**Background**

A national railway's repair workshops move small components between stores and benches on hand trolleys. The railway wants a battery-driven automated guided cart with a load tray. The cart follows magnetic tape, 30 mm wide, already laid in one-way indoor loops. It is loaded by hand. Purchase is by framework tender for 100 carts a year.

**Goals**

- Carry 100 kg anywhere in the tray, including a 600 x 400 mm container.
- Put the loading surface 550 to 750 mm above the floor, with an edge at least 60 mm high.
- Travel at 25 m/min or more, on slopes up to 2%.
- Run an 8-hour shift on one charge, at a mean draw of 100 W. The depots have 24 V chargers.
- Stop clear of a person in the way, standing or lying (200 mm high), to ISO 3691-4. Touching the front must also stop the cart at any travel speed before it pushes hard.
- Let one person push a dead cart aside with no more than 100 N.

**Constraints**

- At most 1,250 mm long, 700 mm wide and 950 mm high over everything, to pass the aisles and wait at the benches.
- At most 125 kg empty, for the workshops' lift tables.
- Floor joints and hollows of 4 mm under any one wheel must not cost steering or braking.
- Dry indoor air, oily parts.
- Batteries and wear parts must be changeable with hand tools and obtainable from more than one supplier, as the tender rules require.
- Target selling price: EUR 9,500.
- The maker is a general machinery builder with machining, welding, sheet-metal, finishing and electrical shops. Regional suppliers cover castings, mouldings, extrusions, wood, rubber and plastics work.

The designer's answer:

**What the route asks of the drives**

I take 110 kg for the empty cart, though the pieces are estimated at 98 kg, so the sums use 210 kg loaded. Rolling at 2%, a 2% slope and 0.3 m/s2 of acceleration need 41 + 41 + 63 = 145 N. On two 200 mm wheels that is 7.3 N m each.

One steered and driven wheel would need a steering motor and a slewing bearing. Two fixed wheels steer by their difference in speed, with two identical units and one spare part. Each is a 100 W brushless motor with a 60:1 planetary gearbox: 0.32 x 60 x 0.75 = 14.4 N m rated. At 3,000 rpm the wheel turns at 50 rpm, which gives 31 m/min. The controller caps the cart at 25 m/min: down a 2% slope, a bumper would need 242 mm of stroke to stop it from 31 m/min, and 167 mm from 25. The tape sensor hangs about 300 mm ahead of the axle and 25 mm above the floor.

**Keeping both driven wheels on the floor**

Four wheels on a stiff frame leave one hanging over a 4 mm hollow, and it may be a driven one. Drives on springs would need more castors, and their grip would not grow with the load.

So both drives hang on one rocker, which swings on a lengthwise pin 182 mm above the floor. The frame stands on that pin and two front castors. Rubber buffers end the swing at 1.08 degrees each way. That allows 8 mm between the driven wheels, 436 mm apart, or 5 mm between the castors, 270 mm apart.

**A frame without tooling**

A welded frame of 30 x 30 x 2 steel tube weighs 1.76 kg/m, against 0.92 for a 30 mm slotted aluminium profile. Over some 18 m of members it adds 15 kg and saves about 4 kg of brackets and screws, which would use up most of the slack under the mass limit. It also needs a weld jig. Slotted 6063-T6 profile is sawn to length and joined by bought corner brackets. Boards, small brackets, cable clips and the tray's long sides and lid screw into the same slots. The tray's front and the bay's front and far panels screw to bosses on the corner brackets. This serves the price aim too.

The body is 880 x 570 mm. The rim rails and a wall across the tray leave 670 x 510 mm for the container, less a 32 mm bracket in each rear corner, and the mat lies 665 mm above the floor.

**Where the load goes**

All 100 kg at the middle of one tray side rail gives 981 N x 820 mm / 4 = 201 N m. Over a section modulus of 1,900 mm3 that is 106 MPa.

The rear is worse. With a 300 mm long load against the rear edge, its middle 260 mm behind the body's, the pivot carries an estimated 1.5 kN. Braking at a grip of 0.4 adds about 660 N at the floor, 210 mm below the two joists that hold the rocker's yoke. The joists are 100 mm apart, so one of them takes 750 + 1,390 = 2,140 N. Over its 450 mm span that makes 127 MPa, against about 170 MPa proof stress. A small load right at the rear edge puts some 270 N more on the pivot, which makes about 149 MPa.

Each driven wheel then carries 830 + 135 = 965 N, 78 mm outside the line where its 8 mm steel bracket begins to bear on the rocker: 75 N m over 1,390 mm3 is 54 MPa. With the load in a rear corner, even all 1,930 N on one wheel would make 108 MPa, against 235 for the S235 steel. The gear units' output bearings are rated at 2.5 kN, so no separate axle is needed.

The castors bolt to 12 mm aluminium seats, on spacers under a flat 60 x 30 beam. With a 300 x 200 mm load right against the front rim rail, in a corner, the nearer castor would see an estimated 138 kg when the cart brakes. With a smaller load against the wall described below, one castor may carry all but the 53 kg that stay on the driven wheels, 210 - 53 = 157 kg. That is too much for a 150 kg castor, so both are rated at 200 kg.

A small load right at the front would also take over a third of those 53 kg off the driven wheels, and down a 2% slope the cart would need some 260 mm to stop instead of 186. So a wall, an 8 mm board on a cross rail, keeps loads 150 mm off the front rim rail. A lid closes the space in front of it; its "no load" marking isn't in the model yet and must be added.

**Stopping short of a person**

A bumper alone would need 38 + 123 = 161 mm of travel from 25 m/min down a 2% slope, plus 6 mm to trip its switches. This one has 40 mm, and the longer one would make the cart about 1,260 mm long. A safety scanner therefore does the stopping.

It looks down by 3 degrees through a window in the front plate. Its plane passes 7.5 mm over the bumper pad and is 171 mm high at the end of the protective field, 350 mm ahead, so it meets a lying person. Only the driven wheels brake. With the load at the front they keep an estimated 259 N each: 0.4 x 518 / 210 is nearly 1 m/s2, and I use 0.9. After 0.15 s of reaction the cart stops in 63 + 96 = 159 mm. Down a 2% slope it takes about 186 mm.

The scanner's warning field slows the cart to 0.15 m/s. From there the bumper stops it in 26 mm, with 34 mm left after its switches trip. Three ultrasonic sensors look for what stands above or below the scanner's plane, but they are not safety rated.

**A shift's energy, and a box for the electrics**

Rolling takes about 29 W from the battery (41 N x 0.42 m/s, over 0.75 and 0.8 efficiency), and the logic with coils and brakes takes 43 W. Two 12 V, 60 Ah sealed lead batteries hold 1,440 Wh, so eight hours at 100 W use 56%. Lithium would be lighter, but the price aim decides for lead, in a standard case size that many makers offer.

The batteries stand in the bay under the tray, behind two clear doors. Electrics beside them would be hard to reach. They go on an upright board in a box 130 mm deep at the rear, which the length limit allows. The deepest unit, the safety relay, leaves 22 mm to the cover.

**How the pieces are made**

At 100 carts a year nothing earns a mould, and the one die, for the mat, is a simple steel-rule tool.

- **Panels:** flat 2 mm 5052 aluminium, laser cut and powder coated, with no bends.
- **Small brackets and drive brackets:** laser cut and bent. The drive brackets' screw holes are drilled after bending, so the bend cannot shift them.
- **Yoke:** its pin holes are reamed through both cheeks at once, so that they line up.
- **Rocker, castor seats and front plate:** 20, 12 and 10 mm 6061 plate, cut, then drilled and tapped.
- **Floor, tray deck, tray wall and mounting board:** 8 mm phenolic laminate, which does not conduct, routed with 4 mm corner radii.
- **Pins, rods and caps:** turned from bar or ground shafting.

**Wiring, assembly and service**

A 30 A fuse sits on the plus pole, and an isolator on the rear panel cuts the battery off. Leads run in clips along the board, floor and profiles. The drives' leads pass the box bottom in grommets and have slack for the rocker.

Slot nuts and brackets go on each profile first. Then come the frame, yoke and rocker, and the drives and castors, which are built aside. Front plate, batteries, tray, wired board, box, doors and panels follow. The tray's wall goes in before the rim's side rails, which lie over its foot. A braced steel upright stands on the bay floor.

To change the batteries, one takes off their pole clamps, one clamp bar and the upright's brace, pushes two sensor leads aside and lifts them out through the doors. Isolator and charge socket have their own fixed panel, so the rear cover comes away with no lead on it. Hand levers, reached from under the box, release the brakes of a dead cart.

**Check against the brief**

- **Payload:** met by calculation, for small loads too: at most 149 MPa in the joist against about 170, and 157 kg on a castor rated at 200 kg, with the tray wall in place. These sums are static: fatigue of joists and side rails from repeated loading and stops must be worked out before release. The brackets' hold against slipping is to be tested.
- **Container and loading height:** met, 670 x 510 mm and 665 mm.
- **Edge:** met, 85 mm. The rim rails stop containers. Held only at their ends, the long side panels would bow if loose parts push on them, so they are 115 mm tall, lap both side rails and have five screws in the slot of each.
- **Speed and slope:** met, 25 m/min by the controller's cap, and 14.4 N m against 7.3.
- **Shift:** met by calculation; the 100 W draw is to be measured. The depots' chargers may give 10 A at most, and need a plug that bridges the socket's pilot contacts; the railway is still to be asked about both.
- **Size:** met, 1,132 x 600 x 841 mm over isolator knob, door handles and lamp. The handles stand 25 mm outside the bumper's width, but inside the 650 mm scanner field.
- **Mass:** estimated at 98 kg against 125, with 110 kg taken in the sums; to be weighed.
- **Uneven floor:** met for the depth of hollows, 5 mm at a castor and 8 mm at a driven wheel. A full load well to one side leans the frame onto its buffers and lifts the far castor off the floor, while the far driven wheel keeps an estimated 450 N. A small load in a front corner leaves it less; its grip there is still to be worked out.
- **Oily parts:** the mat is oil-resistant nitrile rubber. The grip of 0.4 isn't shown for a floor with dripped oil; it must be measured there, and the scanner's field lengthened to suit.
- **Person in the way:** 159 mm on the level and about 186 mm downhill with the tray wall in place, against a 350 mm field, by calculation; to be tested to ISO 3691-4.
- **Touch at any speed:** missed. The bumper covers 0.15 m/s, not 0.42. Something that neither scanner nor ultrasonic sensors see is hit at full speed. The bumper must be given 170 mm of stroke, as it needs 6 + 38 + 123 = 167 mm down a 2% slope; with only 3 mm to spare, this stop is to be tested. That adds 130 mm, so 15 mm must come off the rear to stay within 1,250 mm, and the scanner must be set anew to clear the pad yet look below 200 mm. Still to be worked out are springs that close from 195 to 25 mm, rods that don't jam when a corner is touched, and the leads and isolator in the shallower box.
- **Pushing by hand:** not shown. 41 N of rolling drag leaves 59 N of the 100 for the gearboxes' own, or 18 N up a 2% slope; their maker must give that drag, and it is to be tested.
- **Spares:** met for batteries, castors, buttons and rail-mounted units, which have standard fixings. One M8 screw frees a drive wheel, four bolts a castor. A second source for scanner, drive wheels and wheel drives is still to be shown.
- **Price:** not costed; parts and shop hours must be added up against EUR 9,500 before release. Sawn profile, flat panels, lead batteries and the absence of moulds serve it.

The model that follows doesn't have the longer bumper yet. It must be made before release.

design.py (build123d, millimetres) builds the pieces and their assembly, and ends with product, the parts list, where each made piece names the folder of its shop programs. Its other words: bodies: what moves as one, the first standing still; joins: how the copies of a body hold; joints: a tree, each at 0 in the pose drawn; stops: copies that meet at the end of a range; couples: gears, screws, belts and cables; rolls: how it runs on the floor; springs: their two ends; cables: drawn only; order: each copy with the way it comes from, and how far; show: about six seconds of the product at work; along: threaded on before the wire is fixed; carries: the load of its use; yearly: how many are made in a year; spec: the ratings, loads, sizes and flows of such a product; drives: what moves each axis; tools: tool points with their payload; unit: two parts of one bought reducer or screw; tolerances: datums, sizes and fits that matter, by piece. Part 1 of 4:

FILE: design.py
"""Tape-guided AGV cart: a frame of slotted profiles, two driven wheels on a rocker, two castors, a sprung bumper and a load tray."""

import math

from build123d import *


# Slotted profile, series 30, slot 8
P = 30
SLOT, LIP, SLOT_ROOM, SLOT_SIDE, SLOT_DEPTH = 8.2, 2.1, 16.6, 4.9, 9
REBATE_W, REBATE = 10.2, 0.6  # takes the cover strip flush
CORE, VOID, VOID_AT, EDGE_R = 6.8, 4.2, 11.6, 2  # the core takes M8
STRIP_WALL, STRIP_DEPTH, STRIP_BARB, STRIP_ROOM = 0.6, 4.2, 0.4, 0.1  # the room behind the lip takes the powder coat
CORNER, CORNER_T, CORNER_BOLT, CORNER_BOSS = 32, 4, 19, 12  # cast bracket: legs, walls, M6 holes, M5 hole for a panel
BOSS_D, BOSS_L = 9, 7.5  # round that hole
NUT_L, NUT_END, NUT_W, NUT_B, NUT_BEVEL, NUT_NECK, NUT_RIB, NUT_BALL = 14, 5, 13.5, 4.2, 1.8, 7.8, 1.4, 4  # roll-in slot nut

# Frame
LENGTH, WIDTH, HEIGHT, POST_FOOT = 880, 570, 750, 30
END, SIDE = LENGTH / 2, WIDTH / 2  # outer faces
POST_X, POST_Y = END - P / 2, SIDE - P / 2  # middles of the posts
IN_X, IN_Y = END - P, SIDE - P  # inner faces
Z_REAR_LOW, Z_FRONT_LOW, Z_FLOOR, Z_MID, Z_TRAY, Z_RIM = 45, 52, 225, 360, 640, HEIGHT - P / 2  # middles of the rails
UNDER, FLOOR_TOP, TRAY_TOP = Z_FLOOR - P / 2, Z_FLOOR + P / 2, Z_TRAY + P / 2
BAY_H, TRAY_H = Z_TRAY - Z_FLOOR - P, Z_RIM - Z_TRAY - P
BAY_Z, TRAY_Z = (Z_TRAY + Z_FLOOR) / 2, (Z_RIM + Z_TRAY) / 2
LEDGE_Y = IN_Y - P / 2  # inner slot of the wide floor rails
JOIST_LENGTH = WIDTH - 4 * P
BOX, BOX_FOOT = 130, 270
BOX_X = -END - BOX + P / 2
BOX_POST_LENGTH = HEIGHT - BOX_FOOT - 2 * P
LEG_X, LEG_LENGTH = 316, 70
SHORT_STRIP = 225

# Panels and boards
PANEL_T, PANEL_GAP, BOARD_T, MAT_T = 2, 0.5, 8, 2
CLEAR = {3: 3.4, 4: 4.5, 5: 5.5, 6: 6.6, 8: 9}
WASHER, SMALL_WASHER = (12, 6.4, 1.6), (9, 4.3, 0.8)  # ISO 7089 M6 and M4
CSK = 2.24  # head of an ISO 10642 screw over its thread
BOX_SIDE_EDGE, BOX_SIDE_FOOT, BOX_TOP_LAP = 10, 292, 25
BOX_SIDE_HOLES = [(x, z) for x in (BOX_X, -END - CORNER_BOSS) for z in (BOX_FOOT + P + CORNER_BOSS, HEIGHT - P - CORNER_BOSS)]
BOX_SIDE_X = (BOX_X - END - CORNER_BOSS) / 2
BOX_TOP_HOLES = [(BOX_X, -POST_Y), (BOX_X, 0), (BOX_X, POST_Y), (-POST_X, 0)]
BOX_BOTTOM_HOLES = [(x, y) for x in (BOX_X, -END - 20) for y in (-POST_Y, POST_Y)]
COVER_FOOT = 380  # under the cover, a fixed panel carries the isolator and the charge socket
COVER_HOLES = [(y, z) for y in (-POST_Y, POST_Y) for z in (410, 550, 690)]
SOCKET_PANEL_HOLES = [(s * y, z) for s in (-1, 1) for y, z in ((POST_Y, 355), (POST_Y / 2, BOX_FOOT + P / 2))]
APRON_FOOT, APRON_SCREWS = UNDER + 5, (-200, 0, 200)  # its edge stays clear of the leads under the rail
APRON_H = BOX_FOOT - PANEL_T - PANEL_GAP - APRON_FOOT
VENT, VENT_PITCH, VENT_Y, VENT_Z = (90, 5), 14, 130, (430, 660)
BAY_FLOOR = FLOOR_TOP + BOARD_T
FLOOR_SLOT, FLOOR_SCREWS = (50, 7), [(x, y) for x in (-320, -180, 180, 320) for y in (-LEDGE_Y, LEDGE_Y)]
DECK_SCREWS = [(x, y) for x in (-250, 250) for y in (-POST_Y, POST_Y)] + [(-POST_X, 0), (POST_X, 0)]
NOTCH_GAP, ROUTED_R = 2, 4
TRAY_LAP, TRAY_SIDE_SCREWS = 10, (-390, -195, 0, 195, 390)  # the tray's long sides lap the slots of both rails, and are screwed into them
FENCE_X, FENCE_FOOT = 260, TRAY_TOP + BOARD_T + MAT_T + 1  # a wall across the tray keeps loads off its front end
FENCE_RAIL_X, FENCE_SCREWS = FENCE_X + BOARD_T + P / 2, (-210, -70, 70, 210)
LID_X, LID_SCREWS = (FENCE_X + END) / 2, [(x, y) for x in (FENCE_X + BOARD_T + P / 2, POST_X) for y in (-200, 0, 200)]

# Cable fixings
CLIP_Y, CLIP, CLIP_WALL, CLIP_BOLT, CLIP_PITCH = 212.5, (12, 25, 4), 2, -19, 4.8  # a flat clip grips five leads of 4 mm
CLIPS = [(x, CLIP_Y) for x in (-340, -140, 60, 250)]  # on the bay floor, clear of the joists
P_CLIPS, P_CLIP_W, P_CLIP_T, P_CLIP_BEND, P_CLIP_HOLE, P_CLIP_END = {"Lead clip": (4, 10), "Bundle clip": (12, 14)}, 10, 1.2, 1, 4.4, 5  # bore, and from it to the screw
P_CLIP_GRIP = 2 * P_CLIP_T + 0.2
GROMMET_AT, GROMMET_HOLE, GROMMET_BORE = (348, 185), 32, 26  # in the bay floor
BOX_GROMMET_X, BOX_GROMMET_HOLE, BOX_GROMMET_BORE = -470, 25, 19  # in the box's bottom, one under each driver
TIE_STRAP, TIE_HEAD = (3.6, 1.2), (6.4, 6.2, 4.6)

# Drives; places along the axle count from the gearbox's face
AXLE_X, WHEEL_D, WHEEL_W, WHEEL_FACE, TREAD_T = -265, 200, 50, 243, 13
AXLE_Z = WHEEL_D / 2
HUB_D, HUB_BORE, HUB_FROM, HUB_TO, RIBS = 46, 20, 60, 87, 6
GEARBOX_Y, GEARBOX_D, GEARBOX_L, MOTOR_L, BRAKE_D, BRAKE_L, ENCODER_L = 150, 80, 52, 48, 46, 25, 10
NOSE_D, NOSE_L, GEARBOX_PCD = 56, 56, 70  # the gearbox's nose holds the two bearings that carry the wheel
SHOULDER_D, OUTPUT_D, OUTPUT_L = 26, 19.98, 86
RATIO, MOTOR_NM, MOTOR_RPM, EFFICIENCY = 60, 0.32, 3000, 0.75
LEVER_AT, LEVER_L, LEVER_D, LEVER_SWING, STIRRUP, STIRRUP_PIN = 12, 140, 6, 10, (25, 3, 8), 4  # the brake's hand release; stirrup: radius, thickness, width
WHEEL_KEY, WHEEL_KEY_AT, WHEEL_KEY_FLOOR = (6, 20), 73, 6.5  # DIN 6885 A
END_WASHER_D, END_WASHER_T, END_THREAD, BREAK = 32, 4, 16, 0.5
DRIVE_T, DRIVE_R, DRIVE_W, DRIVE_NOSE, DRIVE_REACH = 8, 10, 130, 48, 95
JOIST_X = 50  # the two joists over the drives, from the axle
DRIVE_BOLTS = [(x, y) for x in (-JOIST_X, JOIST_X) for y in (32, 80)]  # a straight driver passes the motor and its gland
DRIVE_NOTCH = (64, 50)  # between the screws, where the foot is hardly bent: its width, and its bottom from the corner
DRIVE_Y = GEARBOX_Y + DRIVE_T
GEARBOX_BOLTS = [(GEARBOX_PCD / 2 * math.cos(math.radians(a)), GEARBOX_PCD / 2 * math.sin(math.radians(a))) for a in (45, 135, 225, 315)]

# Castors
CASTOR_D = 100  # wheel diameter
CASTOR_W = 32  # tread width
CASTOR_CROWN = 5  # the tread is domed, so that it swivels lightly under load
CASTOR_H = 128  # total height, floor to plate top
CASTOR_PL = 100  # plate length
CASTOR_PW = 85  # plate width
CASTOR_PT = 3  # plate thickness
CASTOR_HX = 80  # bolt holes apart, along the plate's length
CASTOR_HY = 60  # bolt holes apart, along its width
CASTOR_HOLE = 9  # bolt hole
CASTOR_OFF = 38  # axle behind the swivel axis
CASTOR_HUB = 44  # hub length, between the fork's legs
CASTOR_AXLE = 10  # axle bolt
CASTOR_T = 2.5  # fork sheet thickness
CASTOR_RACE = 64  # diameter of the swivel bearing
CASTOR_RH = 10  # height of the swivel bearing
CASTOR_X, CASTOR_Y = 311, 135

# Each castor is bolted to a seat, which hangs from two spacers under a flat beam
BEAM_X, BEAM_FOOT = 291, UNDER - P
BEAM_BOLTS = [(s * P / 2, k * LEDGE_Y) for s in (-1, 1) for k in (-1, 1)]
SEAT_T, SEAT_R, SEAT_WINDOW, SPACER_Y = 12, 6, 36, 50  # the window lightens it over the king pin
SPACER_L = BEAM_FOOT - CASTOR_H - SEAT_T

# Both drives hang on a rocker, which swings in a yoke under two joists: they share their load wherever the payload lies
ROCKER_T, ROCKER_ARM, ROCKER_HUB, ROCKER_R = 20, 30, 25, 8  # an H: width of its arms, half length of its middle
PIVOT_Z, PIVOT_D, PIVOT_L, PIVOT_PLAY = 182, 12, 156, 0.5
ROCKER_FOOT, ROCKER_TOP = PIVOT_Z - ROCKER_T / 2, PIVOT_Z + ROCKER_T / 2
PIVOT_BUSH_D, PIVOT_BUSH_L, PIVOT_FLANGE = 14, 12, (20, 1)
YOKE_T, YOKE_R, YOKE_W, YOKE_NOSE, YOKE_BOLTS, YOKE_WINDOW = 6, 8, 64, 16, (-20, 0, 20), (60, 40)
YOKE_SPAN, YOKE_DROP = DRIVE_W + 2 * (PIVOT_FLANGE[1] + PIVOT_PLAY + YOKE_T), UNDER - PIVOT_Z
GROOVE_D, GROOVE_W, GROOVE_AT, CIRCLIP_T = 11.5, 1.1, YOKE_SPAN / 2 + PIVOT_PLAY, 1  # DIN 471 12 x 1
BUFFER_D, BUFFER_H, BUFFER_STUD, BUFFER_Y = 30, 15, 20, 145  # ends the rocker's swing
BUFFER_EDGE = (BUFFER_Y + math.sqrt(BUFFER_D**2 - REBATE_W**2) / 2, ROCKER_T / 2 + BUFFER_H)  # where it meets the joist, beside the slot
ROCK = round(math.degrees(math.asin(YOKE_DROP / math.hypot(*BUFFER_EDGE)) - math.atan(BUFFER_EDGE[1] / BUFFER_EDGE[0])), 2)

# Front plate and bumper
FRONT_T, FRONT_FOOT, WINDOW, WINDOW_Z = 10, 40, (150, 60), 177  # the scanner's nose fills the top of the window
FRONT_BOLTS = [(y, z) for y in (-243, -81, 81, 243) for z in (Z_FRONT_LOW, Z_FLOOR)]
BAR_X, BAR_H, BAR_T, PAD_T, ROD_Y, ROD_Z, ROD_D = 515, 130, 6, 20, 240, 117, 10
BUSH_D, BUSH_L, BUSH_FLANGE, BUSH_HOLES = 19, 55, (25, 40, 6), 29  # LMH10L
CAP_D, CAP_L, CAP_BORE, ROD_THREAD = 24, 14, 8, 13
TOMMY_D, TOMMY_AT, TOMMY_DEPTH = 4, 5, 5  # a pin spanner holds the cap by this hole
ROD_LENGTH = BAR_X - (END - BUSH_L - CAP_BORE)
STOP_X, STOP_W = LEG_X + P / 2, 28  # a steel angle under each end of the beam stops the cap
STROKE = END - BUSH_L - CAP_L - STOP_X
SPRING_D, SPRING_WIRE, SPRING_COILS, SPRING_FREE = 14, 1.2, 14, 87
SPRING_FITTED = BAR_X - END - FRONT_T
SHEET_T, SHEET_R = 3, 3  # small bent brackets
SWITCH_X, SWITCH_D, SWITCH_L, SWITCH_GAP = 382, 12, 50, 1
SWITCH_W, SWITCH_OFFSET, SWITCH_BOLTS = 32, 35, 16

# Sensors
TAPE, TAPE_CLEAR, TAPE_BOLTS, TAPE_JOIST = (30, 165, 25), 25, 90, 0
TAPE_BRACKET_W, TAPE_OFFSET = 120, 22
EYE, EYE_OUT, EYE_BOLTS, EYE_SLEEVE, EYE_SLEEVE_Z = (22, 24, 30), 22, 12, 12, 16
EYE_W, EYE_SHELF, EYE_BACK, EYE_T, EYE_HOLES = 50, 36, 48, 2, (18, 38)
EYE_TILT, EYE_TOE, EYE_SLOT = 12, 6, 5.4  # all look up, off the floor; slots let the low ones be turned inward
EYE_CABLE, EYE_CABLE_HOLE = 18.5, 12
SCANNER, SCANNER_FRONT, SCANNER_TOP = (43, 160, 43), END - 2, UNDER - 4  # behind the front plate
SCANNER_NOSE, SCAN_Z = (13, 140, 12), 196  # the middle of its glass, before it is tilted
SCANNER_TILT = 3  # it looks down over the bumper, so that it meets a lying person with the frame leaning on its buffers too
SCANNER_X, SCANNER_Z = SCANNER_FRONT - SCANNER[0] / 2, SCANNER_TOP - SCANNER[2] / 2
SCANNER_AT = Pos(SCANNER_X, 0, SCANNER_Z) * Rot(0, SCANNER_TILT, 0)
SCANNER_BOLTS, SCANNER_THREAD, SCANNER_LEAD_Y, SCANNER_SLEEVE = 22, 9, 60, 10
SCANNER_BRACKET_W, SCANNER_OFFSET, SCANNER_SET = 42, 20, 3  # slots set the plane's height and tilt, so far each way
EYE_Y, EYE_LOW, EYE_HIGH = 215, 262, Z_TRAY - EYE_HOLES[1]

# Battery bay
BATTERY, BATTERY_STEP, PACK_Y = (175, 278, 175), (58, 20), 10  # EN 50342 LB3
POLE_D, POLE_H, POLE_X, POLE_Y = 18, 18, 60, 112
CLAMP_D, CLAMP_H, CLAMP_LUG = 28, 14, 36
FUSE, FUSE_AT, FUSE_STUD, FUSE_HOLE = (20, 22, 12), 26, 25, 8.4
LUG_D, LUG_T, LUG_BARREL = 16, 1, (5.6, 11, 20)  # the barrel's diameter, and from where to where it lies
INSULATOR_D, INSULATOR_T, INSULATOR_L = 18, 2, 12  # keeps stud and nut off the lug and the fuse's upper face
BOOT_WALL, BOOT_BACK, BOOT_GRIP = 1.5, 23, 0.1  # covers the plus pole and the fuse
ANGLE, ANGLE_T, ANGLE_L, ANGLE_PITCH, ANGLE_SHIFT = 30, 3, 280, 110, -30
PACK_HALF = BATTERY[0]  # two side by side
TIE_X, TIE_L = PACK_HALF + ANGLE / 2, 205
PACK_X = AXLE_X + JOIST_X + TIE_X  # the rear angle lies over a joist
END_ANGLE_Y = BATTERY[1] / 2 + ANGLE / 2
END_ANGLE_BOLTS = [(PACK_X + ANGLE_SHIFT + k * ANGLE_PITCH, PACK_Y + s * END_ANGLE_Y) for s in (-1, 1) for k in (-1, 0, 1)]
SIDE_ANGLE_BOLTS = [(PACK_X + s * TIE_X, PACK_Y + k * ANGLE_PITCH) for s in (-1, 1) for k in (-1, 0, 1)]
UPRIGHT_X, UPRIGHT_W, UPRIGHT_H, STAND_FOOT, STAND_BOLT = -224, 34, 250, 38, 22
UPRIGHT_T, UPRIGHT_R, UPRIGHT_BOLTS = 6, 10, (-8, 8)
UPRIGHT_Y = -LEDGE_Y - STAND_BOLT
BRACE_W, BRACE_ANGLE, BRACE_Z = 30, 30, 135
BRACE_RUN = (BRACE_Z - 20) / math.tan(math.radians(BRACE_ANGLE))
BRACE_FOOT_W = 40
BRACE_X = UPRIGHT_X + BRACE_RUN + BRACE_FOOT_W / 2
STAND_BOLTS = [*[(UPRIGHT_X + u, -LEDGE_Y) for u in UPRIGHT_BOLTS], (BRACE_X, -LEDGE_Y)]

# Doors
DOOR_GAP, DOOR_AJAR, DOOR_SWING = 4, 2, {"right": 216, "left": 180}  # the right one folds back to its post, the left one to the box
DOOR_W, DOOR_H = IN_X - 1.5 * DOOR_GAP, BAY_H - 6
FRAME_W, FRAME_T, FRAME_BOX, FRAME_EDGE, FRAME_WALL, FRAME_BACK = 27, 18, 19, 3, 1.6, 2  # the chamber and its walls
PANE_T, PANE_PLAY, PANE_ROOM = 4, 0.3, 1.5
PANE = (DOOR_W - 2 * (FRAME_BOX + PANE_ROOM), DOOR_H - 2 * FRAME_BOX - PANE_ROOM)
KEY_L, KEY_W, KEY_T, KEY_BOLT = 50, 14, 5, 38
KEY_MID = (FRAME_EDGE + FRAME_BOX - FRAME_WALL) / 2
HINGE_L, HINGE_T, KNUCKLE_D, PIN_D, HINGE_OUT, HINGE_BOLTS, HINGE_Z = 50, 1.8, 7, 4, 4, 17, 110
HANDLE, HANDLE_IN, HANDLE_BOLTS, HANDLE_THREAD = (26, 100, 7), 41, 76, 6
STRIKE, CATCH, CATCH_BOLTS = (48, 14, 3), (32, 24, 16), 44
RIVET_D, RIVET_HEAD, RIVET_L, RIVET_THREAD = 6, 7.5, 10, 4.5  # countersunk M4 rivet nuts take the hinges and the strike

# Controls, on top of the box
CONTROL_X, POWER_Y, STOP_Y, LAMP_Y, START_Y = -488, -226, -163, 93, 191
BUTTON_HOLE, BUTTON_THREAD, BEZEL_D, BEZEL_H, BUTTON_TRAVEL, BUTTON_DEPTH = 22.5, 22, 29.5, 11, 4, 47  # IEC 60947-5-1, D22
KEY_NOTCH, KEY_LUG = (3.4, 24.3), (3, 12.7, 1.8)  # that cut-out's notch (3.2 by 24.1 over all, once coated), and the lug in it: width, reach, height
MUSHROOM_D, MUSHROOM_TOP = 40, 32
LAMP_D, LAMP_FOOT_D, LAMP_BASE, LAMP_TIER, LAMP_CAP = 45, 58, 28, 25, 11
LAMP_SINK, LAMP_BORE, LAMP_SPIGOT = 7, LAMP_D - 6, 2.5
STEM = 13  # the threaded stem of the buttons and the stack light
SOCKET_Y, SOCKET_Z, SOCKET_D, SOCKET_TAILS = 14, 340, 20, 13  # GX20
ISOLATOR_Y, ISOLATOR_PLATE, ISOLATOR_BLOCK, ISOLATOR_POLES, KNOB_D, KNOB_H = 170, (48, 48, 5), (46, 46, 40), 24, 36, 14

# Mounting board; (u, v) is (-y, z), as seen from behind
WALL_SCREWS = [(u, v) for u in (-225, 225) for v in (Z_MID, Z_TRAY, Z_RIM)]
DRIVER, DRIVER_BOLTS, DRIVER_U, DRIVER_V = (118, 76, 34), (108, 50), 110, 440
DRIVER_BODY, DRIVER_BASE, DRIVER_LEADS, SOCKET_DEPTH = 94, 2, 16, 4
HOLDER, HOLDER_V, MOTOR_LEAD, ENCODER_LEAD = (48, 12, 19), Z_MID, 7, 5  # grips the two cables under each driver; its screw ends over a slot
LANE_U, LANE_V = 32, (495, Z_MID)  # the thin leads run down between the drivers, in two flat clips a side
PCB, PCB_AT, STANDOFF = (130, 90, 1.6), (120, 610), 10
PCB_HOLES = [(u, v) for u in (-60, 60) for v in (-40, 40)] + [(-12, -27), (-12, 27)]
PLUGS = {"supply": (-45, 37), "safety": (36, 37), "lamp": (3, 37), "drivers": (-45, -37), "tape": (-24, -37), "eye 1": (-2, -37), "eye 2": (18, -37), "eye 3": (38, -37)}
DIN_L, DIN_AT, DIN_BOLTS, DIN_W, DIN_H = 280, (-95, 600), 264, 35, 7.5  # EN 60715 TS35
DIN_UNITS = {"Circuit breaker": (18, 80, 72, 1), "Contactor": (45, 80, 86, 4), "Safety relay": (45, 90, 100, 8), "Terminal block": (80, 60, 60, 7)}  # width, height, depth, ways
DIN_ROW = {"breaker": ("Circuit breaker", -209), "K1": ("Contactor", -172), "K2": ("Contactor", -126), "relay": ("Safety relay", -79), "strip": ("Terminal block", -14)}  # at u
TERMINAL_OUT, TERMINAL_DEPTH, PLUG_H, DRIVER_PORT = 48, 2, 9.2, 14

LOW, HIGH = (Align.CENTER, Align.CENTER, Align.MIN), (Align.CENTER, Align.CENTER, Align.MAX)


def grid(a, b, about=(0, 0)):
    return [(about[0] + i * a / 2, about[1] + k * b / 2) for i in (-1, 1) for k in (-1, 1)]


def mirrored(half):
    return [*half, *[(-u, v) for u, v in reversed(half)]]


# ---------------------------------------------------------------- profiles

SLOT_OUTLINE = mirrored([(SLOT_ROOM / 2 - SLOT_DEPTH + SLOT_SIDE, -SLOT_DEPTH), (SLOT_ROOM / 2, -SLOT_SIDE), (SLOT_ROOM / 2, -LIP), (SLOT / 2, -LIP), (SLOT / 2, -REBATE), (REBATE_W / 2, -REBATE), (REBATE_W / 2, 0)])


def square_section():
    with BuildSketch() as section:
        RectangleRounded(P, P, EDGE_R)
        with PolarLocations(P / 2, 4):
            Polygon(*SLOT_OUTLINE, align=None, rotation=-90, mode=Mode.SUBTRACT)
        with Locations(*grid(2 * VOID_AT, 2 * VOID_AT)):
            Circle(VOID / 2, mode=Mode.SUBTRACT)
        Circle(CORE / 2, mode=Mode.SUBTRACT)
    return section.sketch


def wide_section():
    with BuildSketch() as section:
        RectangleRounded(2 * P, P, EDGE_R)
        for x, y, turn in [(P, 0, -90), (-P, 0, 90), *[(x, y, 0 if y > 0 else 180) for x, y in grid(P, P)]]:
            with Locations((x, y)):
                Polygon(*SLOT_OUTLINE, align=None, rotation=turn, mode=Mode.SUBTRACT)
        Polygon(*mirrored([(4.7, -13), (4.7, -9.3), (9, -5), (9, 5), (4.7, 9.3), (4.7, 13)]), align=None, mode=Mode.SUBTRACT)
        with Locations(*grid(P + 2 * VOID_AT, 2 * VOID_AT)):
            Circle(VOID / 2, mode=Mode.SUBTRACT)
        with Locations((-P / 2, 0), (P / 2, 0)):
            Circle(CORE / 2, mode=Mode.SUBTRACT)
    return section.sketch


def round_section():
    """A quarter round with a slot in each of its flat faces, -x and -y."""
    with BuildSketch() as section:
        Rectangle(P, P)
        with Locations((-P / 2, -P / 2)):
            Circle(P, mode=Mode.INTERSECT)
        fillet(section.vertices(), EDGE_R / 2)
        with PolarLocations(P / 2, 2, 180, 180):
            Polygon(*SLOT_OUTLINE, align=None, rotation=-90, mode=Mode.SUBTRACT)
        with Locations((-VOID_AT, -VOID_AT), (7.8, -4.2), (-4.2, 7.8)):
            Circle(VOID / 2, mode=Mode.SUBTRACT)
        Circle(CORE / 2, mode=Mode.SUBTRACT)
    return section.sketch


def strip_section():
    """The cover strip: its face on y = 0, two barbed legs behind the slot's lips. The barbs' backs slope at 45 degrees, so that they catch on thick and thin lips alike."""
    leg, root = SLOT / 2 - 0.1, LIP + STRIP_ROOM
    with BuildSketch() as section:
        Polygon(*mirrored([(leg - STRIP_WALL, -STRIP_WALL), (leg - STRIP_WALL, -STRIP_DEPTH), (leg - 0.2, -STRIP_DEPTH), (leg + STRIP_BARB, -root - STRIP_BARB),
                           (leg, -root), (leg, -REBATE), (REBATE_W / 2 - 0.1, -REBATE), (REBATE_W / 2 - 0.1, 0)]), align=None)
    return section.sketch


def sawn(section, length):
    with BuildPart() as bar:
        extrude(section, amount=length / 2, both=True)
    return bar.part


def make_front_post():
    return sawn(round_section(), HEIGHT - POST_FOOT)


def make_rear_post():
    with BuildPart() as post:
        extrude(square_section(), amount=(HEIGHT - POST_FOOT) / 2, both=True)
        with Locations((0, 0, (HEIGHT - POST_FOOT) / 2)):
            Hole(4, END_THREAD + 2)  # M8 for the box's top
    return post.part


def make_side_rail():
    return sawn(square_section(), 2 * IN_X)


def make_cross_rail():
    return sawn(square_section(), 2 * IN_Y)


def make_floor_rail():
    return sawn(wide_section(), 2 * IN_X)


def make_floor_joist():
    return sawn(square_section(), JOIST_LENGTH)


def make_castor_leg():
    return sawn(square_section(), LEG_LENGTH)


def make_castor_beam():
    with BuildPart() as beam:
        extrude(wide_section(), amount=IN_Y, both=True)
        with Locations(*[Pos(x, 0, z) * Rot(90, 0, 0) for x, z in BEAM_BOLTS]):
            Hole(CLEAR[6] / 2)
    return beam.part


def make_castor_spacer():  # stands on end; the screws pass through its cores
    return sawn(wide_section(), SPACER_L)


def make_box_rail():
    return sawn(square_section(), BOX)


def make_box_post():
    return sawn(square_section(), BOX_POST_LENGTH)


STRIPS = {"Side strip": 2 * IN_X - 1, "Cross strip": 2 * IN_Y - 1, "Post strip": HEIGHT - POST_FOOT - 1, "Box strip": BOX - 1, "Short strip": SHORT_STRIP - 1}


def make_side_strip():
    return sawn(strip_section(), STRIPS["Side strip"])


def make_cross_strip():
    return sawn(strip_section(), STRIPS["Cross strip"])


def make_post_strip():
    return sawn(strip_section(), STRIPS["Post strip"])


def make_box_strip():
    return sawn(strip_section(), STRIPS["Box strip"])


def make_short_strip():
    return sawn(strip_section(), STRIPS["Short strip"])


def make_corner_bracket():
    with BuildPart() as bracket:
        with BuildSketch(Plane.XZ):
            Polygon((0, 0), (CORNER, 0), (CORNER, CORNER_T), (CORNER_T, CORNER), (0, CORNER), align=None)
        extrude(amount=P / 2, both=True)
        with Locations((CORNER_T, 0, CORNER_T)):
            Box(CORNER, P - 2 * CORNER_T, CORNER, align=(Align.MIN, Align.CENTER, Align.MIN), mode=Mode.SUBTRACT)
        with Locations(*[Pos(CORNER_BOSS, s * P / 2, CORNER_BOSS) * Rot(90 * s, 0, 0) for s in (-1, 1)]):
            Cylinder(BOSS_D / 2, BOSS_L, align=LOW)
        with Locations(Pos(CORNER_BOLT, 0, 0), Pos(0, 0, CORNER_BOLT) * Rot(0, 90, 0)):
            Cylinder(CLEAR[6] / 2, CORNER_T, align=LOW, mode=Mode.SUBTRACT)
        with Locations((CORNER_BOSS, 0, CORNER_BOSS)):
            Cylinder(2.5, P, rotation=(90, 0, 0), mode=Mode.SUBTRACT)
    return bracket.part


def make_slot_nut(thread):
    """Its shoulders bear under the lips at z = 0; the slot runs along x. A sprung ball on the slot's floor keeps it where it is put."""
    with BuildPart() as nut:
        with BuildSketch(Plane.YZ.offset(-NUT_END)):
            Polygon(*mirrored([(NUT_W / 2 - NUT_BEVEL, -NUT_B), (NUT_W / 2, NUT_BEVEL - NUT_B), (NUT_W / 2, 0), (NUT_NECK / 2, 0), (NUT_NECK / 2, NUT_RIB)]), align=None)
        extrude(amount=NUT_L)
        with Locations((NUT_L - NUT_END - NUT_BALL / 2 - 0.6, 0, LIP - SLOT_DEPTH + NUT_BALL / 2)):
            Sphere(NUT_BALL / 2)
        Cylinder(thread / 2, 20, mode=Mode.SUBTRACT)
    return nut.part


# ---------------------------------------------------------------- panels and boards

def panel(width, height, holes, hole=CLEAR[5], thickness=PANEL_T):
    with BuildPart() as sheet:
        with BuildSketch():
            RectangleRounded(width, height, 2)
        extrude(amount=thickness)
        with Locations(*holes):
            Hole(hole / 2)
    return sheet.part


def corner_holes(width, height):
    """Where the brackets of an opening have their tapped bosses."""
    return grid(width - 2 * CORNER_BOSS, height - 2 * CORNER_BOSS)


FAR_HOLES = [*corner_holes(2 * IN_X, BAY_H), (0, CORNER_BOSS - BAY_H / 2), (0, BAY_H / 2 - CORNER_BOSS)]


def make_tray_side():
    return panel(2 * (IN_X - PANEL_GAP), Z_RIM - Z_TRAY + 2 * TRAY_LAP, [(x, z - TRAY_Z) for x in TRAY_SIDE_SCREWS for z in (Z_TRAY, Z_RIM)])


def make_tray_front():
    return panel(2 * (IN_Y - PANEL_GAP), TRAY_H - 2 * PANEL_GAP, corner_holes(2 * IN_Y, TRAY_H))


def make_far_panel():
    return panel(2 * (IN_X - PANEL_GAP), BAY_H - 2 * PANEL_GAP, FAR_HOLES)


def make_front_panel():
    with BuildPart() as sheet:
        add(panel(2 * (IN_Y - PANEL_GAP), BAY_H - 2 * PANEL_GAP, corner_holes(2 * IN_Y, BAY_H)))
        with BuildSketch():
            with Locations((0, EYE_HIGH - BAY_Z - 1)):  # the upper sensor's bracket sits on the rail behind
                RectangleRounded(EYE_W + 2, EYE_BACK, 1, align=(Align.CENTER, Align.MIN))
            with Locations((-EYE_Y, EYE_LOW - BAY_Z), (EYE_Y, EYE_LOW - BAY_Z)):
                with Locations((0, EYE_CABLE)):
                    Circle(EYE_CABLE_HOLE / 2 + 0.5)
                with Locations((-EYE_HOLES[0], EYE_HOLES[1]), EYE_HOLES):
                    Circle(CLEAR[5] / 2)
        extrude(amount=PANEL_T, mode=Mode.SUBTRACT)
    return sheet.part


BOX_SIDE_Z = (BOX_SIDE_FOOT + HEIGHT - P) / 2


def make_box_side():
    return panel(2 * (BOX_SIDE_X - BOX_X + BOX_SIDE_EDGE), HEIGHT - P - BOX_SIDE_FOOT, [(x - BOX_SIDE_X, z - BOX_SIDE_Z) for x, z in BOX_SIDE_HOLES])


BOX_GROMMETS = [(BOX_GROMMET_X, s * DRIVER_U) for s in (-1, 1)]


def make_box_bottom():
    with BuildPart() as sheet:
        add(panel(BOX - 2 * PANEL_GAP, WIDTH, [(x + END + BOX / 2, y) for x, y in BOX_BOTTOM_HOLES]))
        with Locations(*[(x + END + BOX / 2, y) for x, y in BOX_GROMMETS]):
            Hole(BOX_GROMMET_HOLE / 2 + 0.1)
    return sheet.part


def make_rear_apron():  # shuts the bay under the box
    return panel(2 * (IN_Y - PANEL_GAP), APRON_H, [(y, Z_FLOOR - APRON_FOOT - APRON_H / 2) for y in APRON_SCREWS])


COVER_Z, SOCKET_PANEL_Z = (HEIGHT + COVER_FOOT + PANEL_GAP) / 2, (COVER_FOOT + BOX_FOOT - PANEL_GAP) / 2


def make_box_cover():
    with BuildPart() as sheet:
        add(panel(WIDTH, 2 * (HEIGHT - COVER_Z), [(y, z - COVER_Z) for y, z in COVER_HOLES]))
        with BuildSketch():
            with Locations(*[(y, z - COVER_Z) for y in (-VENT_Y, VENT_Y) for z in VENT_Z]):
                with GridLocations(0, VENT_PITCH, 1, 4):
                    SlotOverall(*VENT)
        extrude(amount=PANEL_T, mode=Mode.SUBTRACT)
    return sheet.part


def keyed_hole():
    with BuildSketch() as cut_out:
        Circle(BUTTON_HOLE / 2)
        Rectangle(KEY_NOTCH[1] - BUTTON_HOLE / 2, KEY_NOTCH[0], align=(Align.MIN, Align.CENTER))
    return cut_out.sketch


def make_socket_panel():
    with BuildPart() as sheet:
        add(panel(WIDTH, 2 * (SOCKET_PANEL_Z - BOX_FOOT), [(y, z - SOCKET_PANEL_Z) for y, z in SOCKET_PANEL_HOLES]))
        with BuildSketch():
            with Locations((-SOCKET_Y, SOCKET_Z - SOCKET_PANEL_Z)):
                Circle((SOCKET_D + 0.3) / 2)
            with Locations((-ISOLATOR_Y, SOCKET_Z - SOCKET_PANEL_Z)):
                add(keyed_hole())
        extrude(amount=PANEL_T, mode=Mode.SUBTRACT)
    return sheet.part


BOX_TOP_X = -END + (BOX_TOP_LAP - BOX - PANEL_T) / 2


def make_box_top():
    with BuildPart() as sheet:
        add(panel(BOX + PANEL_T + BOX_TOP_LAP, WIDTH, [(x - BOX_TOP_X, y) for x, y in BOX_TOP_HOLES]))
        with Locations((-BOX_TOP_X, 0)):
            with Locations((-POST_X, -POST_Y), (-POST_X, POST_Y)):
                Hole(CLEAR[8] / 2)
            with Locations((CONTROL_X, LAMP_Y)):
                Hole(BUTTON_HOLE / 2)
        with BuildSketch():
            with Locations(*[(CONTROL_X - BOX_TOP_X, y) for y in (POWER_Y, STOP_Y, START_Y)]):
                add(keyed_hole())
        extrude(amount=PANEL_T, mode=Mode.SUBTRACT)
    return sheet.part


FLOOR_HOLES = END_ANGLE_BOLTS + SIDE_ANGLE_BOLTS + STAND_BOLTS
CLIP_TAPS = [(x, y + CLIP_BOLT) for x, y in CLIPS]


def make_bay_floor():
    with BuildPart() as board:
        with BuildSketch():
            RectangleRounded(2 * IN_X - 2, 2 * IN_Y - 2, ROUTED_R)
            with Locations(*FLOOR_SCREWS):
                SlotOverall(*FLOOR_SLOT, mode=Mode.SUBTRACT)
        extrude(amount=BOARD_T)
        with Locations(*FLOOR_HOLES):
            Hole(CLEAR[6] / 2)
        with Locations(GROMMET_AT):
            Hole(GROMMET_HOLE / 2)
        with Locations(*CLIP_TAPS):
            Hole(2)  # M4
    return board.part


def deck_outline():
    """Notched at each corner for the post and its two brackets."""
    with BuildSketch() as outline:
        Rectangle(LENGTH - 2, 2 * (IN_Y - CORNER - NOTCH_GAP))
        Rectangle(2 * (IN_X - NOTCH_GAP), 2 * (IN_Y - NOTCH_GAP))
        Rectangle(2 * (IN_X - CORNER - NOTCH_GAP), WIDTH - 2)
        fillet(outline.vertices(), ROUTED_R)
    return outline.sketch


def make_tray_deck():
    with BuildPart() as board:
        extrude(deck_outline(), amount=BOARD_T)
        with Locations(*[(x, y, BOARD_T) for x, y in DECK_SCREWS]):
            CounterSinkHole(CLEAR[6] / 2, 6 * CSK / 2, counter_sink_angle=90)
    return board.part


def make_mat():
    with BuildPart() as mat:
        extrude(deck_outline(), amount=MAT_T)
    return mat.part


def make_tray_wall():  # its foot reaches under the side rails
    step = Z_RIM - P / 2 - 1 - FENCE_FOOT
    with BuildPart() as board:
        with BuildSketch() as outline:
            Polygon(*mirrored([(SIDE - 1, 0), (SIDE - 1, step), (IN_Y - 1, step), (IN_Y - 1, HEIGHT - 1 - FENCE_FOOT)]), align=None)
            fillet(outline.vertices(), ROUTED_R)
        extrude(amount=BOARD_T)
        with Locations(*[(y, Z_RIM - FENCE_FOOT, BOARD_T) for y in FENCE_SCREWS]):
            CounterSinkHole(CLEAR[6] / 2, 6 * CSK / 2, counter_sink_angle=90)
    return board.part


def make_tray_lid():  # closes the space in front of the wall
    return panel(END - FENCE_X - 2, 2 * (IN_Y - PANEL_GAP), [(x - LID_X, y) for x, y in LID_SCREWS])


WALL_FOOT, WALL_TOP = Z_MID - P / 2, HEIGHT - 2
DRIVER_HOLES = [grid(*DRIVER_BOLTS, (u, DRIVER_V)) for u in (DRIVER_U, -DRIVER_U)]
DIN_HOLES = [(DIN_AT[0] + s * DIN_BOLTS / 2, DIN_AT[1]) for s in (-1, 1)]
HOLDERS = [(DRIVER_U, HOLDER_V), (-DRIVER_U, HOLDER_V)]
LANE_TAPS = [(s * (LANE_U - CLIP_BOLT), v) for s in (-1, 1) for v in LANE_V]
WALL_TAPS = {4: [*DRIVER_HOLES[0], *DRIVER_HOLES[1], *DIN_HOLES, *HOLDERS, *LANE_TAPS], 3: [(PCB_AT[0] + u, PCB_AT[1] + v) for u, v in PCB_HOLES]}


def make_mounting_board():
    with BuildPart() as board:
        with BuildSketch():
            with Locations((0, WALL_FOOT)):
                RectangleRounded(2 * IN_Y - 2, WALL_TOP - WALL_FOOT, ROUTED_R, align=(Align.CENTER, Align.MIN))
        extrude(amount=BOARD_T)
        with Locations(*WALL_SCREWS):
            Hole(CLEAR[6] / 2)
        for thread, places in WALL_TAPS.items():
            with Locations(*places):
                Hole(thread / 2)
    return board.part


def make_cable_clip():
    with BuildPart() as clip:
        Box(CLIP[0], CLIP[1] + 2 * CLIP_WALL, CLIP[2] + CLIP_WALL, align=LOW)
        fillet(clip.edges().filter_by(Axis.X).group_by(Axis.Z)[-1], CLIP_WALL)
        with Locations((0, CLIP_BOLT)):
            Box(CLIP[0], CLIP[0], CLIP_WALL, align=LOW)
            Hole(CLEAR[4] / 2)
        Box(*CLIP, align=LOW, mode=Mode.SUBTRACT)
    return clip.part


def make_cable_holder():
    with BuildPart() as holder:
        Box(*HOLDER, align=LOW)
        with Locations((0, 0, HOLDER[2])):
            CounterBoreHole(CLEAR[4] / 2, 4.5, HOLDER[2] - CLIP_WALL)
        for u, d in ((DRIVER_LEADS, MOTOR_LEAD), (-DRIVER_LEADS, ENCODER_LEAD)):
            with Locations((u, 0, DRIVER_PORT)):
                Cylinder(d / 2, HOLDER[1], rotation=(90, 0, 0), mode=Mode.SUBTRACT)
                Box(d - 1, HOLDER[1], HOLDER[2], align=LOW, mode=Mode.SUBTRACT)
    return holder.part


def make_p_clip(name):  # the lead runs along y, the screw stands at +x
    bore, reach = P_CLIPS[name]
    loop, bend = (bore + P_CLIP_T) / 2, P_CLIP_BEND + P_CLIP_T / 2  # to the middle of the band
    axis, upper, end = bore / 2 + P_CLIP_T, P_CLIP_GRIP - P_CLIP_T / 2, reach + P_CLIP_END
    fall = math.degrees(math.asin((axis - upper - bend) / (loop + bend)))
    knee = (loop + bend) * math.cos(math.radians(fall))
    with BuildPart() as clip:
        with BuildLine(Plane.XZ) as band:
            Line((end, P_CLIP_T / 2), (0, P_CLIP_T / 2))
            CenterArc((0, axis), loop, -90, -270 - fall)
            CenterArc((knee, upper + bend), bend, 180 - fall, 90 + fall)
            Line((knee, upper), (end, upper))
        with BuildSketch(Plane((end, 0, P_CLIP_T / 2), (0, 1, 0), (-1, 0, 0))):
            Rectangle(P_CLIP_W, P_CLIP_T)
        sweep(path=band.line)
        with Locations((reach, 0)):
            Hole(P_CLIP_HOLE / 2)
        fillet(clip.edges().filter_by(Axis.Z).group_by(Axis.X)[-1], P_CLIP_END - 1)
    return clip.part


def make_cable_tie():  # closed round a lead of 4 mm that runs along y, its tail cut flush
    r, (wide, thick) = P_CLIPS["Lead clip"][0] / 2, TIE_STRAP
    with BuildPart() as tie:
        with Locations((-r - thick / 2, 0, -r)):
            Box(*TIE_HEAD, align=HIGH)
            fillet(tie.edges().filter_by(Axis.Z), thick)
            Box(2 * thick, wide + 0.6, TIE_HEAD[2], align=HIGH, mode=Mode.SUBTRACT)
            Box(thick, wide, TIE_HEAD[2], align=HIGH)
        with BuildSketch(Plane.XZ):
            Circle(r + thick)
            Rectangle(r + thick, r + thick, align=Align.MAX)
            Circle(r, mode=Mode.SUBTRACT)
        extrude(amount=wide / 2, both=True)
    return tie.part


def make_grommet(hole, bore, thickness):
    with BuildPart() as grommet:
        with Locations((0, 0, -1), (0, 0, thickness + 1)):
            Cylinder(hole / 2 + 3, 2)
        fillet(grommet.edges(), 0.8)
        Cylinder(hole / 2, thickness, align=LOW)
        Hole(bore / 2)
    return grommet.part


# ---------------------------------------------------------------- bent brackets: the corner lies on x, one flange along +y, the other along +z, or leaning over the first

def setback(t, r, lean=0):
    """From the corner to the end of the bend."""
    return (r + t) * math.tan(math.radians(45 + lean / 2))


def bend_section(t, r, lean=0):
    end = setback(t, r, lean)
    with BuildSketch(Plane.YZ) as section:
        with Locations((end, r + t)):
            Circle(r + t)
            Circle(r, mode=Mode.SUBTRACT)
        Polygon((0, 0), (end, 0), (end, r + t), (end * math.sin(math.radians(lean)), end * math.cos(math.radians(lean))), align=None, mode=Mode.INTERSECT)
    return section.sketch


def flange(width, t, r, reach, plane, corner=3, lean=0):
    """A plain flange from the end of the bend, with round corners."""
    with BuildSketch(plane) as outline:
        with Locations((0, setback(t, r, lean))):
            Rectangle(width, reach - setback(t, r, lean), align=(Align.CENTER, Align.MIN))
        fillet(outline.vertices().group_by(Axis.Y)[-1], corner)
    return outline.sketch


def upright(t, lean=0):
    return Plane.XZ.rotated((-lean, 0, 0)).offset(-t)


def bent(width, t, r, foot, back, foot_holes, back_holes, lean=0):
    """Holes are (across, from the corner, diameter)."""
    with BuildPart() as bracket:
        extrude(bend_section(t, r, lean), amount=width / 2, both=True)
        for plane, reach, holes in ((Plane.XY, foot, foot_holes), (upright(t, lean), back, back_holes)):
            extrude(flange(width, t, r, reach, plane, lean=lean), amount=t)
            for u, v, d in holes:
                with Locations(plane * Pos(u, v)):
                    Cylinder(d / 2, t, align=LOW, mode=Mode.SUBTRACT)
    return bracket.part


DRIVE_DROP = ROCKER_FOOT - AXLE_Z


def make_drive_bracket():
    with BuildPart() as bracket:
        extrude(bend_section(DRIVE_T, DRIVE_R), amount=DRIVE_W / 2, both=True)
        extrude(flange(DRIVE_W, DRIVE_T, DRIVE_R, DRIVE_REACH, Plane.XY), amount=DRIVE_T)
        with BuildSketch():
            with Locations((0, DRIVE_NOTCH[1])):
                RectangleRounded(DRIVE_NOTCH[0], DRIVE_REACH, DRIVE_R, align=(Align.CENTER, Align.MIN))
        extrude(amount=DRIVE_T, mode=Mode.SUBTRACT)
        with BuildSketch(upright(DRIVE_T)):
            Polygon(*mirrored([(DRIVE_W / 2, DRIVE_T + DRIVE_R), (DRIVE_W / 2, DRIVE_DROP / 2), (DRIVE_NOSE, DRIVE_DROP)]), align=None)
            with Locations((0, DRIVE_DROP)):
                Circle(DRIVE_NOSE)
                Circle(NOSE_D / 2 + 0.2, mode=Mode.SUBTRACT)
                with Locations(*GEARBOX_BOLTS):
                    Circle(CLEAR[6] / 2, mode=Mode.SUBTRACT)
        extrude(amount=DRIVE_T)
        with Locations(*DRIVE_BOLTS):
            Hole(CLEAR[6] / 2)
    return bracket.part


STOP_HOLES = [(0, STOP_X - BEAM_X + s * P / 2) for s in (-1, 1)]


def make_bumper_stop():
    return bent(STOP_W, DRIVE_T, DRIVE_R, STOP_X - BEAM_X + P, BEAM_FOOT - ROD_Z + CAP_D / 2, [(*hole, CLEAR[6]) for hole in STOP_HOLES], [])


YOKE_HOLES = [(u, YOKE_SPAN / 2 + s * JOIST_X) for s in (-1, 1) for u in YOKE_BOLTS]


def make_rocker_yoke():  # a U: its second cheek mirrors the first
    bend = YOKE_T + YOKE_R
    with BuildPart() as yoke:
        extrude(bend_section(YOKE_T, YOKE_R), amount=YOKE_W / 2, both=True)
        with Locations((0, bend)):
            Box(YOKE_W, YOKE_SPAN / 2 - bend, YOKE_T, align=(Align.CENTER, Align.MIN, Align.MIN))
        extrude(flange(YOKE_W, YOKE_T, YOKE_R, YOKE_DROP + YOKE_NOSE, upright(YOKE_T), YOKE_NOSE), amount=YOKE_T)
        mirror(about=Plane.XZ.offset(-YOKE_SPAN / 2))
        with BuildSketch():
            with Locations((0, YOKE_SPAN / 2)):
                RectangleRounded(*YOKE_WINDOW, YOKE_R, rotation=90)
        extrude(amount=YOKE_T, mode=Mode.SUBTRACT)
        with Locations(*YOKE_HOLES):
            Hole(CLEAR[6] / 2)
        with Locations(Pos(0, 0, YOKE_DROP) * Rot(90, 0, 0)):
            Hole(PIVOT_D / 2)
    return yoke.part


def make_switch_bracket():
    return bent(SWITCH_W, SHEET_T, SHEET_R, SWITCH_OFFSET + 10, UNDER - ROD_Z + 14,
                [(s * SWITCH_BOLTS / 2, SWITCH_OFFSET, CLEAR[5]) for s in (-1, 1)], [(0, UNDER - ROD_Z, SWITCH_D + 0.4)])


TAPE_DROP = UNDER - TAPE_CLEAR - TAPE[2] / 2


def make_tape_sensor_bracket():
    return bent(TAPE_BRACKET_W, SHEET_T, SHEET_R, TAPE_OFFSET + 12, TAPE_DROP + 10,
                [(s * TAPE_BOLTS / 2, TAPE_OFFSET, CLEAR[5]) for s in (-1, 1)], [(s * TAPE_BOLTS / 2, TAPE_DROP, CLEAR[5]) for s in (-1, 1)])


def make_obstacle_sensor_bracket():
    with BuildPart() as bracket:
        add(bent(EYE_W, EYE_T, EYE_T, EYE_SHELF, EYE_BACK, [], [(0, EYE_CABLE, EYE_CABLE_HOLE), *[(s * EYE_HOLES[0], EYE_HOLES[1], CLEAR[5]) for s in (-1, 1)]], EYE_TILT))
        with BuildSketch():
            with Locations((-EYE_BOLTS / 2, EYE_OUT), (EYE_BOLTS / 2, EYE_OUT)):
                SlotOverall(EYE_SLOT, CLEAR[3], rotation=90)
        extrude(amount=EYE_T, mode=Mode.SUBTRACT)
    return bracket.part


def make_scanner_bracket():
    drop = UNDER - SCANNER_Z
    with BuildPart() as bracket:
        add(bent(SCANNER_BRACKET_W, SHEET_T, SHEET_R, SCANNER_OFFSET + 10, drop + SCANNER_SET + 8, [], []))
        with BuildSketch():
            with Locations((0, SCANNER_OFFSET)):
                SlotCenterToCenter(2 * (POST_X - SCANNER_X + 2), CLEAR[5])  # serves either side, and sets the nose in the window
        extrude(amount=SHEET_T, mode=Mode.SUBTRACT)
        with BuildSketch(upright(SHEET_T)):
            with Locations((-SCANNER_BOLTS / 2, drop), (SCANNER_BOLTS / 2, drop)):
                SlotCenterToCenter(2 * SCANNER_SET, CLEAR[5], rotation=90)
        extrude(amount=SHEET_T, mode=Mode.SUBTRACT)
    return bracket.part


def make_bay_upright():
    return bent(UPRIGHT_W, UPRIGHT_T, UPRIGHT_R, STAND_FOOT, UPRIGHT_H, [(u, STAND_BOLT, CLEAR[6]) for u in UPRIGHT_BOLTS], [(0, BRACE_Z, CLEAR[6])])


def make_bay_brace():
    knee = BRACE_Z - BRACE_RUN * math.tan(math.radians(BRACE_ANGLE))
    top = (UPRIGHT_X - BRACE_X, BRACE_Z)
    with BuildPart() as brace:
        extrude(bend_section(SHEET_T, SHEET_R), amount=BRACE_FOOT_W / 2, both=True)
        extrude(flange(BRACE_FOOT_W, SHEET_T, SHEET_R, STAND_FOOT, Plane.XY), amount=SHEET_T)
        rise = BRACE_W / 2 / math.cos(math.radians(BRACE_ANGLE))
        along = lambda x, off: (x, knee + off - (x + BRACE_FOOT_W / 2) * math.tan(math.radians(BRACE_ANGLE)))
        with BuildSketch(upright(SHEET_T)):
            Polygon((-BRACE_FOOT_W / 2, SHEET_T + SHEET_R), (BRACE_FOOT_W / 2, SHEET_T + SHEET_R), along(BRACE_FOOT_W / 2, rise), along(top[0] - UPRIGHT_W / 2, rise),
                    along(top[0] - UPRIGHT_W / 2, -rise), along(-BRACE_FOOT_W / 2 - 20, -rise), (-BRACE_FOOT_W / 2, knee - rise + 20 * math.tan(math.radians(BRACE_ANGLE))), align=None)
            with Locations(top):
                Circle(CLEAR[6] / 2, mode=Mode.SUBTRACT)
        extrude(amount=SHEET_T)
        with Locations((0, STAND_BOLT + SHEET_T)):
            Hole(CLEAR[6] / 2)
    return brace.part


# ---------------------------------------------------------------- drives: z runs outward along the axle

def turned(outline):
    """A solid of revolution from (diameter, z) corners."""
    with BuildPart() as piece:
        with BuildSketch(Plane.XZ):
            Polygon(*[(d / 2, z) for d, z in outline], align=None)
        revolve(axis=Axis.Z)
    return piece.part


def ring(outer, bore, height):
    with BuildPart() as piece:
        Cylinder(outer / 2, height, align=LOW)
        Hole(bore / 2)
    return piece.part


def make_wheel_washer():
    return turned([(CLEAR[8], 0), (END_WASHER_D, 0), (END_WASHER_D, END_WASHER_T - 1), (END_WASHER_D - 2, END_WASHER_T), (CLEAR[8], END_WASHER_T)])


def make_key(width, length):  # DIN 6885 A
    with BuildPart() as key:
        with BuildSketch():
            SlotOverall(length, width)
        extrude(amount=width)
    return key.part


WHEEL_OUT = WHEEL_FACE - GEARBOX_Y
RIM_D = WHEEL_D - 2 * TREAD_T


def make_wheel_tread():
    with BuildPart() as tread:
        with Locations((0, 0, WHEEL_OUT)):
            Cylinder(WHEEL_D / 2, WHEEL_W, align=HIGH)
        fillet(tread.edges().filter_by(GeomType.CIRCLE), 8)
        Hole(RIM_D / 2)
    return tread.part

def make_wheel_centre():
    web, rim = (HUB_FROM + 2, HUB_FROM + 8), RIM_D - 12
    with BuildPart() as centre:
        add(turned([(HUB_BORE, HUB_FROM), (HUB_D, HUB_FROM), (HUB_D + 4, web[0]), (rim - 4, web[0]), (rim, WHEEL_OUT - WHEEL_W), (RIM_D, WHEEL_OUT - WHEEL_W), (RIM_D, WHEEL_OUT), (rim, WHEEL_OUT),
                    (rim - 6, web[1]), (112, web[1]), (110, HUB_TO - 6), (102, HUB_TO - 6), (100, web[1]), (HUB_D + 4, web[1]), (HUB_D, HUB_TO), (HUB_BORE, HUB_TO)]))
        for k in range(RIBS):
            with BuildSketch(Plane.XZ.rotated((0, 0, 45 + k * 360 / RIBS))):
                Polygon((HUB_D / 2 - 2, web[1] - 1), (rim / 2 + 2, web[1] - 1), (rim / 2 + 2, HUB_TO), (HUB_D / 2 - 2, HUB_TO - 3), align=None)
            extrude(amount=2.5, both=True)
        with Locations((0, 0, HUB_FROM)):
            Box(HUB_BORE / 2 + 2.8, WHEEL_KEY[0], HUB_TO - HUB_FROM, align=(Align.MIN, Align.CENTER, Align.MIN), mode=Mode.SUBTRACT)
    return centre.part


MOTOR_BACK = -GEARBOX_L - MOTOR_L
BRAKE_BACK = MOTOR_BACK - BRAKE_L
MOTOR_GLAND, BRAKE_GLAND, ENCODER_GLAND, GLAND_OUT = MOTOR_BACK + 12, MOTOR_BACK - 16, BRAKE_BACK - ENCODER_L / 2, 12


def make_gearbox_housing():
    with BuildPart() as housing:
        add(turned([(12, -GEARBOX_L), (GEARBOX_D, -GEARBOX_L), (GEARBOX_D, 0), (NOSE_D, 0), (NOSE_D, NOSE_L - 1), (NOSE_D - 2, NOSE_L), (SHOULDER_D + 0.1, NOSE_L),
                    (SHOULDER_D + 0.1, -18), (62, -18), (62, -47), (12, -47)]))
        with Locations(*GEARBOX_BOLTS):
            Hole(3, 15)  # M6
    return housing.part


def make_gearbox_output():  # the planet carriers and the shaft
    with BuildPart() as output:
        add(turned([(0, -30), (12, -30), (12, -46), (61, -46), (61, -18.1), (SHOULDER_D, -18.1), (SHOULDER_D, HUB_FROM), (OUTPUT_D, HUB_FROM), (OUTPUT_D, OUTPUT_L - 1), (OUTPUT_D - 2, OUTPUT_L), (0, OUTPUT_L)]))
        with BuildSketch(Plane.YZ.offset(WHEEL_KEY_FLOOR)):
            with Locations((0, WHEEL_KEY_AT)):
                SlotOverall(WHEEL_KEY[1], WHEEL_KEY[0], rotation=90)
        extrude(amount=OUTPUT_D, mode=Mode.SUBTRACT)
        with Locations((0, 0, OUTPUT_L)):
            Hole(4, END_THREAD)  # M8
    return output.part


def make_motor_stator():
    with BuildPart() as stator:
        add(turned([(8.1, -GEARBOX_L), (GEARBOX_D, -GEARBOX_L), (GEARBOX_D, -GEARBOX_L - 6), (GEARBOX_D - 4, -GEARBOX_L - 6), (GEARBOX_D - 4, MOTOR_BACK + 2), (GEARBOX_D - 8, MOTOR_BACK), (8.1, MOTOR_BACK),
                    (8.1, MOTOR_BACK + 10), (33, MOTOR_BACK + 10), (33, -GEARBOX_L - 10), (8.1, -GEARBOX_L - 10)]))
        with Locations((-GEARBOX_D / 2 + 6, 0, MOTOR_GLAND)):
            Cylinder(7, GLAND_OUT + 6, rotation=(0, -90, 0), align=LOW)
    return stator.part


def make_motor_rotor():  # with the sun pinion and the brake's disc
    return turned([(0, -31), (11, -31), (11, -46), (8, -46), (8, -GEARBOX_L - 11), (32, -GEARBOX_L - 11), (32, MOTOR_BACK + 11), (8, MOTOR_BACK + 11), (8, MOTOR_BACK - 3), (36, MOTOR_BACK - 3),
                   (36, MOTOR_BACK - 6), (6, MOTOR_BACK - 6), (6, BRAKE_BACK - ENCODER_L + 3), (0, BRAKE_BACK - ENCODER_L + 3)])


def make_motor_brake():
    with BuildPart() as brake:
        add(turned([(38, MOTOR_BACK), (BRAKE_D, MOTOR_BACK), (BRAKE_D, BRAKE_BACK), (7, BRAKE_BACK), (7, MOTOR_BACK - 6.2), (38, MOTOR_BACK - 6.2)]))
        with Locations((BRAKE_D / 2 - 3, 0, BRAKE_GLAND)):
            Cylinder(5, GLAND_OUT + 3, rotation=(0, 90, 0), align=LOW)
        with Locations(*[Pos(0, s * BRAKE_D / 2, MOTOR_BACK - LEVER_AT) * Rot(-90 * s, 0, 0) for s in (-1, 1)]):
            Hole(STIRRUP_PIN / 2 + 0.05, 4)
    return brake.part


def make_brake_lever():  # a stirrup on two cam pins that lift the brake's armature, with a handle toward the rear
    inner, thick, wide = STIRRUP
    with BuildPart() as lever:
        with BuildSketch():
            Circle(inner + thick)
            Circle(inner, mode=Mode.SUBTRACT)
            with Locations((wide / 2, 0)):
                Rectangle(inner, 3 * inner, align=(Align.MIN, Align.CENTER), mode=Mode.SUBTRACT)
        extrude(amount=wide / 2, both=True)
        with Locations(*[Pos(0, s * (inner + 1)) * Rot(90 * s, 0, 0) for s in (-1, 1)]):
            Cylinder(STIRRUP_PIN / 2, inner + 1 - BRAKE_D / 2 + 3.9, align=LOW)
        with Locations(Pos(-LEVER_L, 0) * Rot(0, 90, 0)):
            Cylinder(LEVER_D / 2, LEVER_L - inner - 1, align=LOW)
            Cylinder(LEVER_D + 1, 35, align=LOW)  # the grip
        fillet(lever.edges().group_by(Axis.X)[0], 3)
    return lever.part


def make_motor_encoder():
    with BuildPart() as encoder:
        add(turned([(7, BRAKE_BACK), (BRAKE_D - 4, BRAKE_BACK), (BRAKE_D - 6, BRAKE_BACK - ENCODER_L), (0, BRAKE_BACK - ENCODER_L), (0, BRAKE_BACK - ENCODER_L + 2), (7, BRAKE_BACK - ENCODER_L + 2)]))
        with Locations((BRAKE_D / 2 - 6, 0, ENCODER_GLAND)):
            Cylinder(4, GLAND_OUT + 6, rotation=(0, 90, 0), align=LOW)
    return encoder.part


# ---------------------------------------------------------------- the drives' rocker, and the castors

BUFFERS = grid(2 * JOIST_X, 2 * BUFFER_Y)
ROCKER_BOLTS = [(x, s * (DRIVE_Y - y)) for s in (-1, 1) for x, y in DRIVE_BOLTS]
ROCKER_TAPS = {8: BUFFERS, 6: ROCKER_BOLTS, 4: [(0, P_CLIPS["Bundle clip"][1])]}


def make_rocker():  # the pivot lies along x
    with BuildPart() as rocker:
        with BuildSketch() as outline:
            Rectangle(DRIVE_W, 2 * ROCKER_HUB)
            with Locations((-JOIST_X, 0), (JOIST_X, 0)):
                Rectangle(ROCKER_ARM, 2 * BUFFER_Y + BUFFER_D)
            fillet(outline.vertices(), ROCKER_R)
        extrude(amount=ROCKER_T)
        for thread, places in ROCKER_TAPS.items():
            with Locations(*places):
                Hole(thread / 2)
        with Locations(*[Pos(s * DRIVE_W / 2, 0, ROCKER_T / 2) * Rot(0, 90 * s, 0) for s in (-1, 1)]):
            CounterSinkHole(PIVOT_BUSH_D / 2, PIVOT_BUSH_D / 2 + BREAK, DRIVE_W, 90)
    return rocker.part
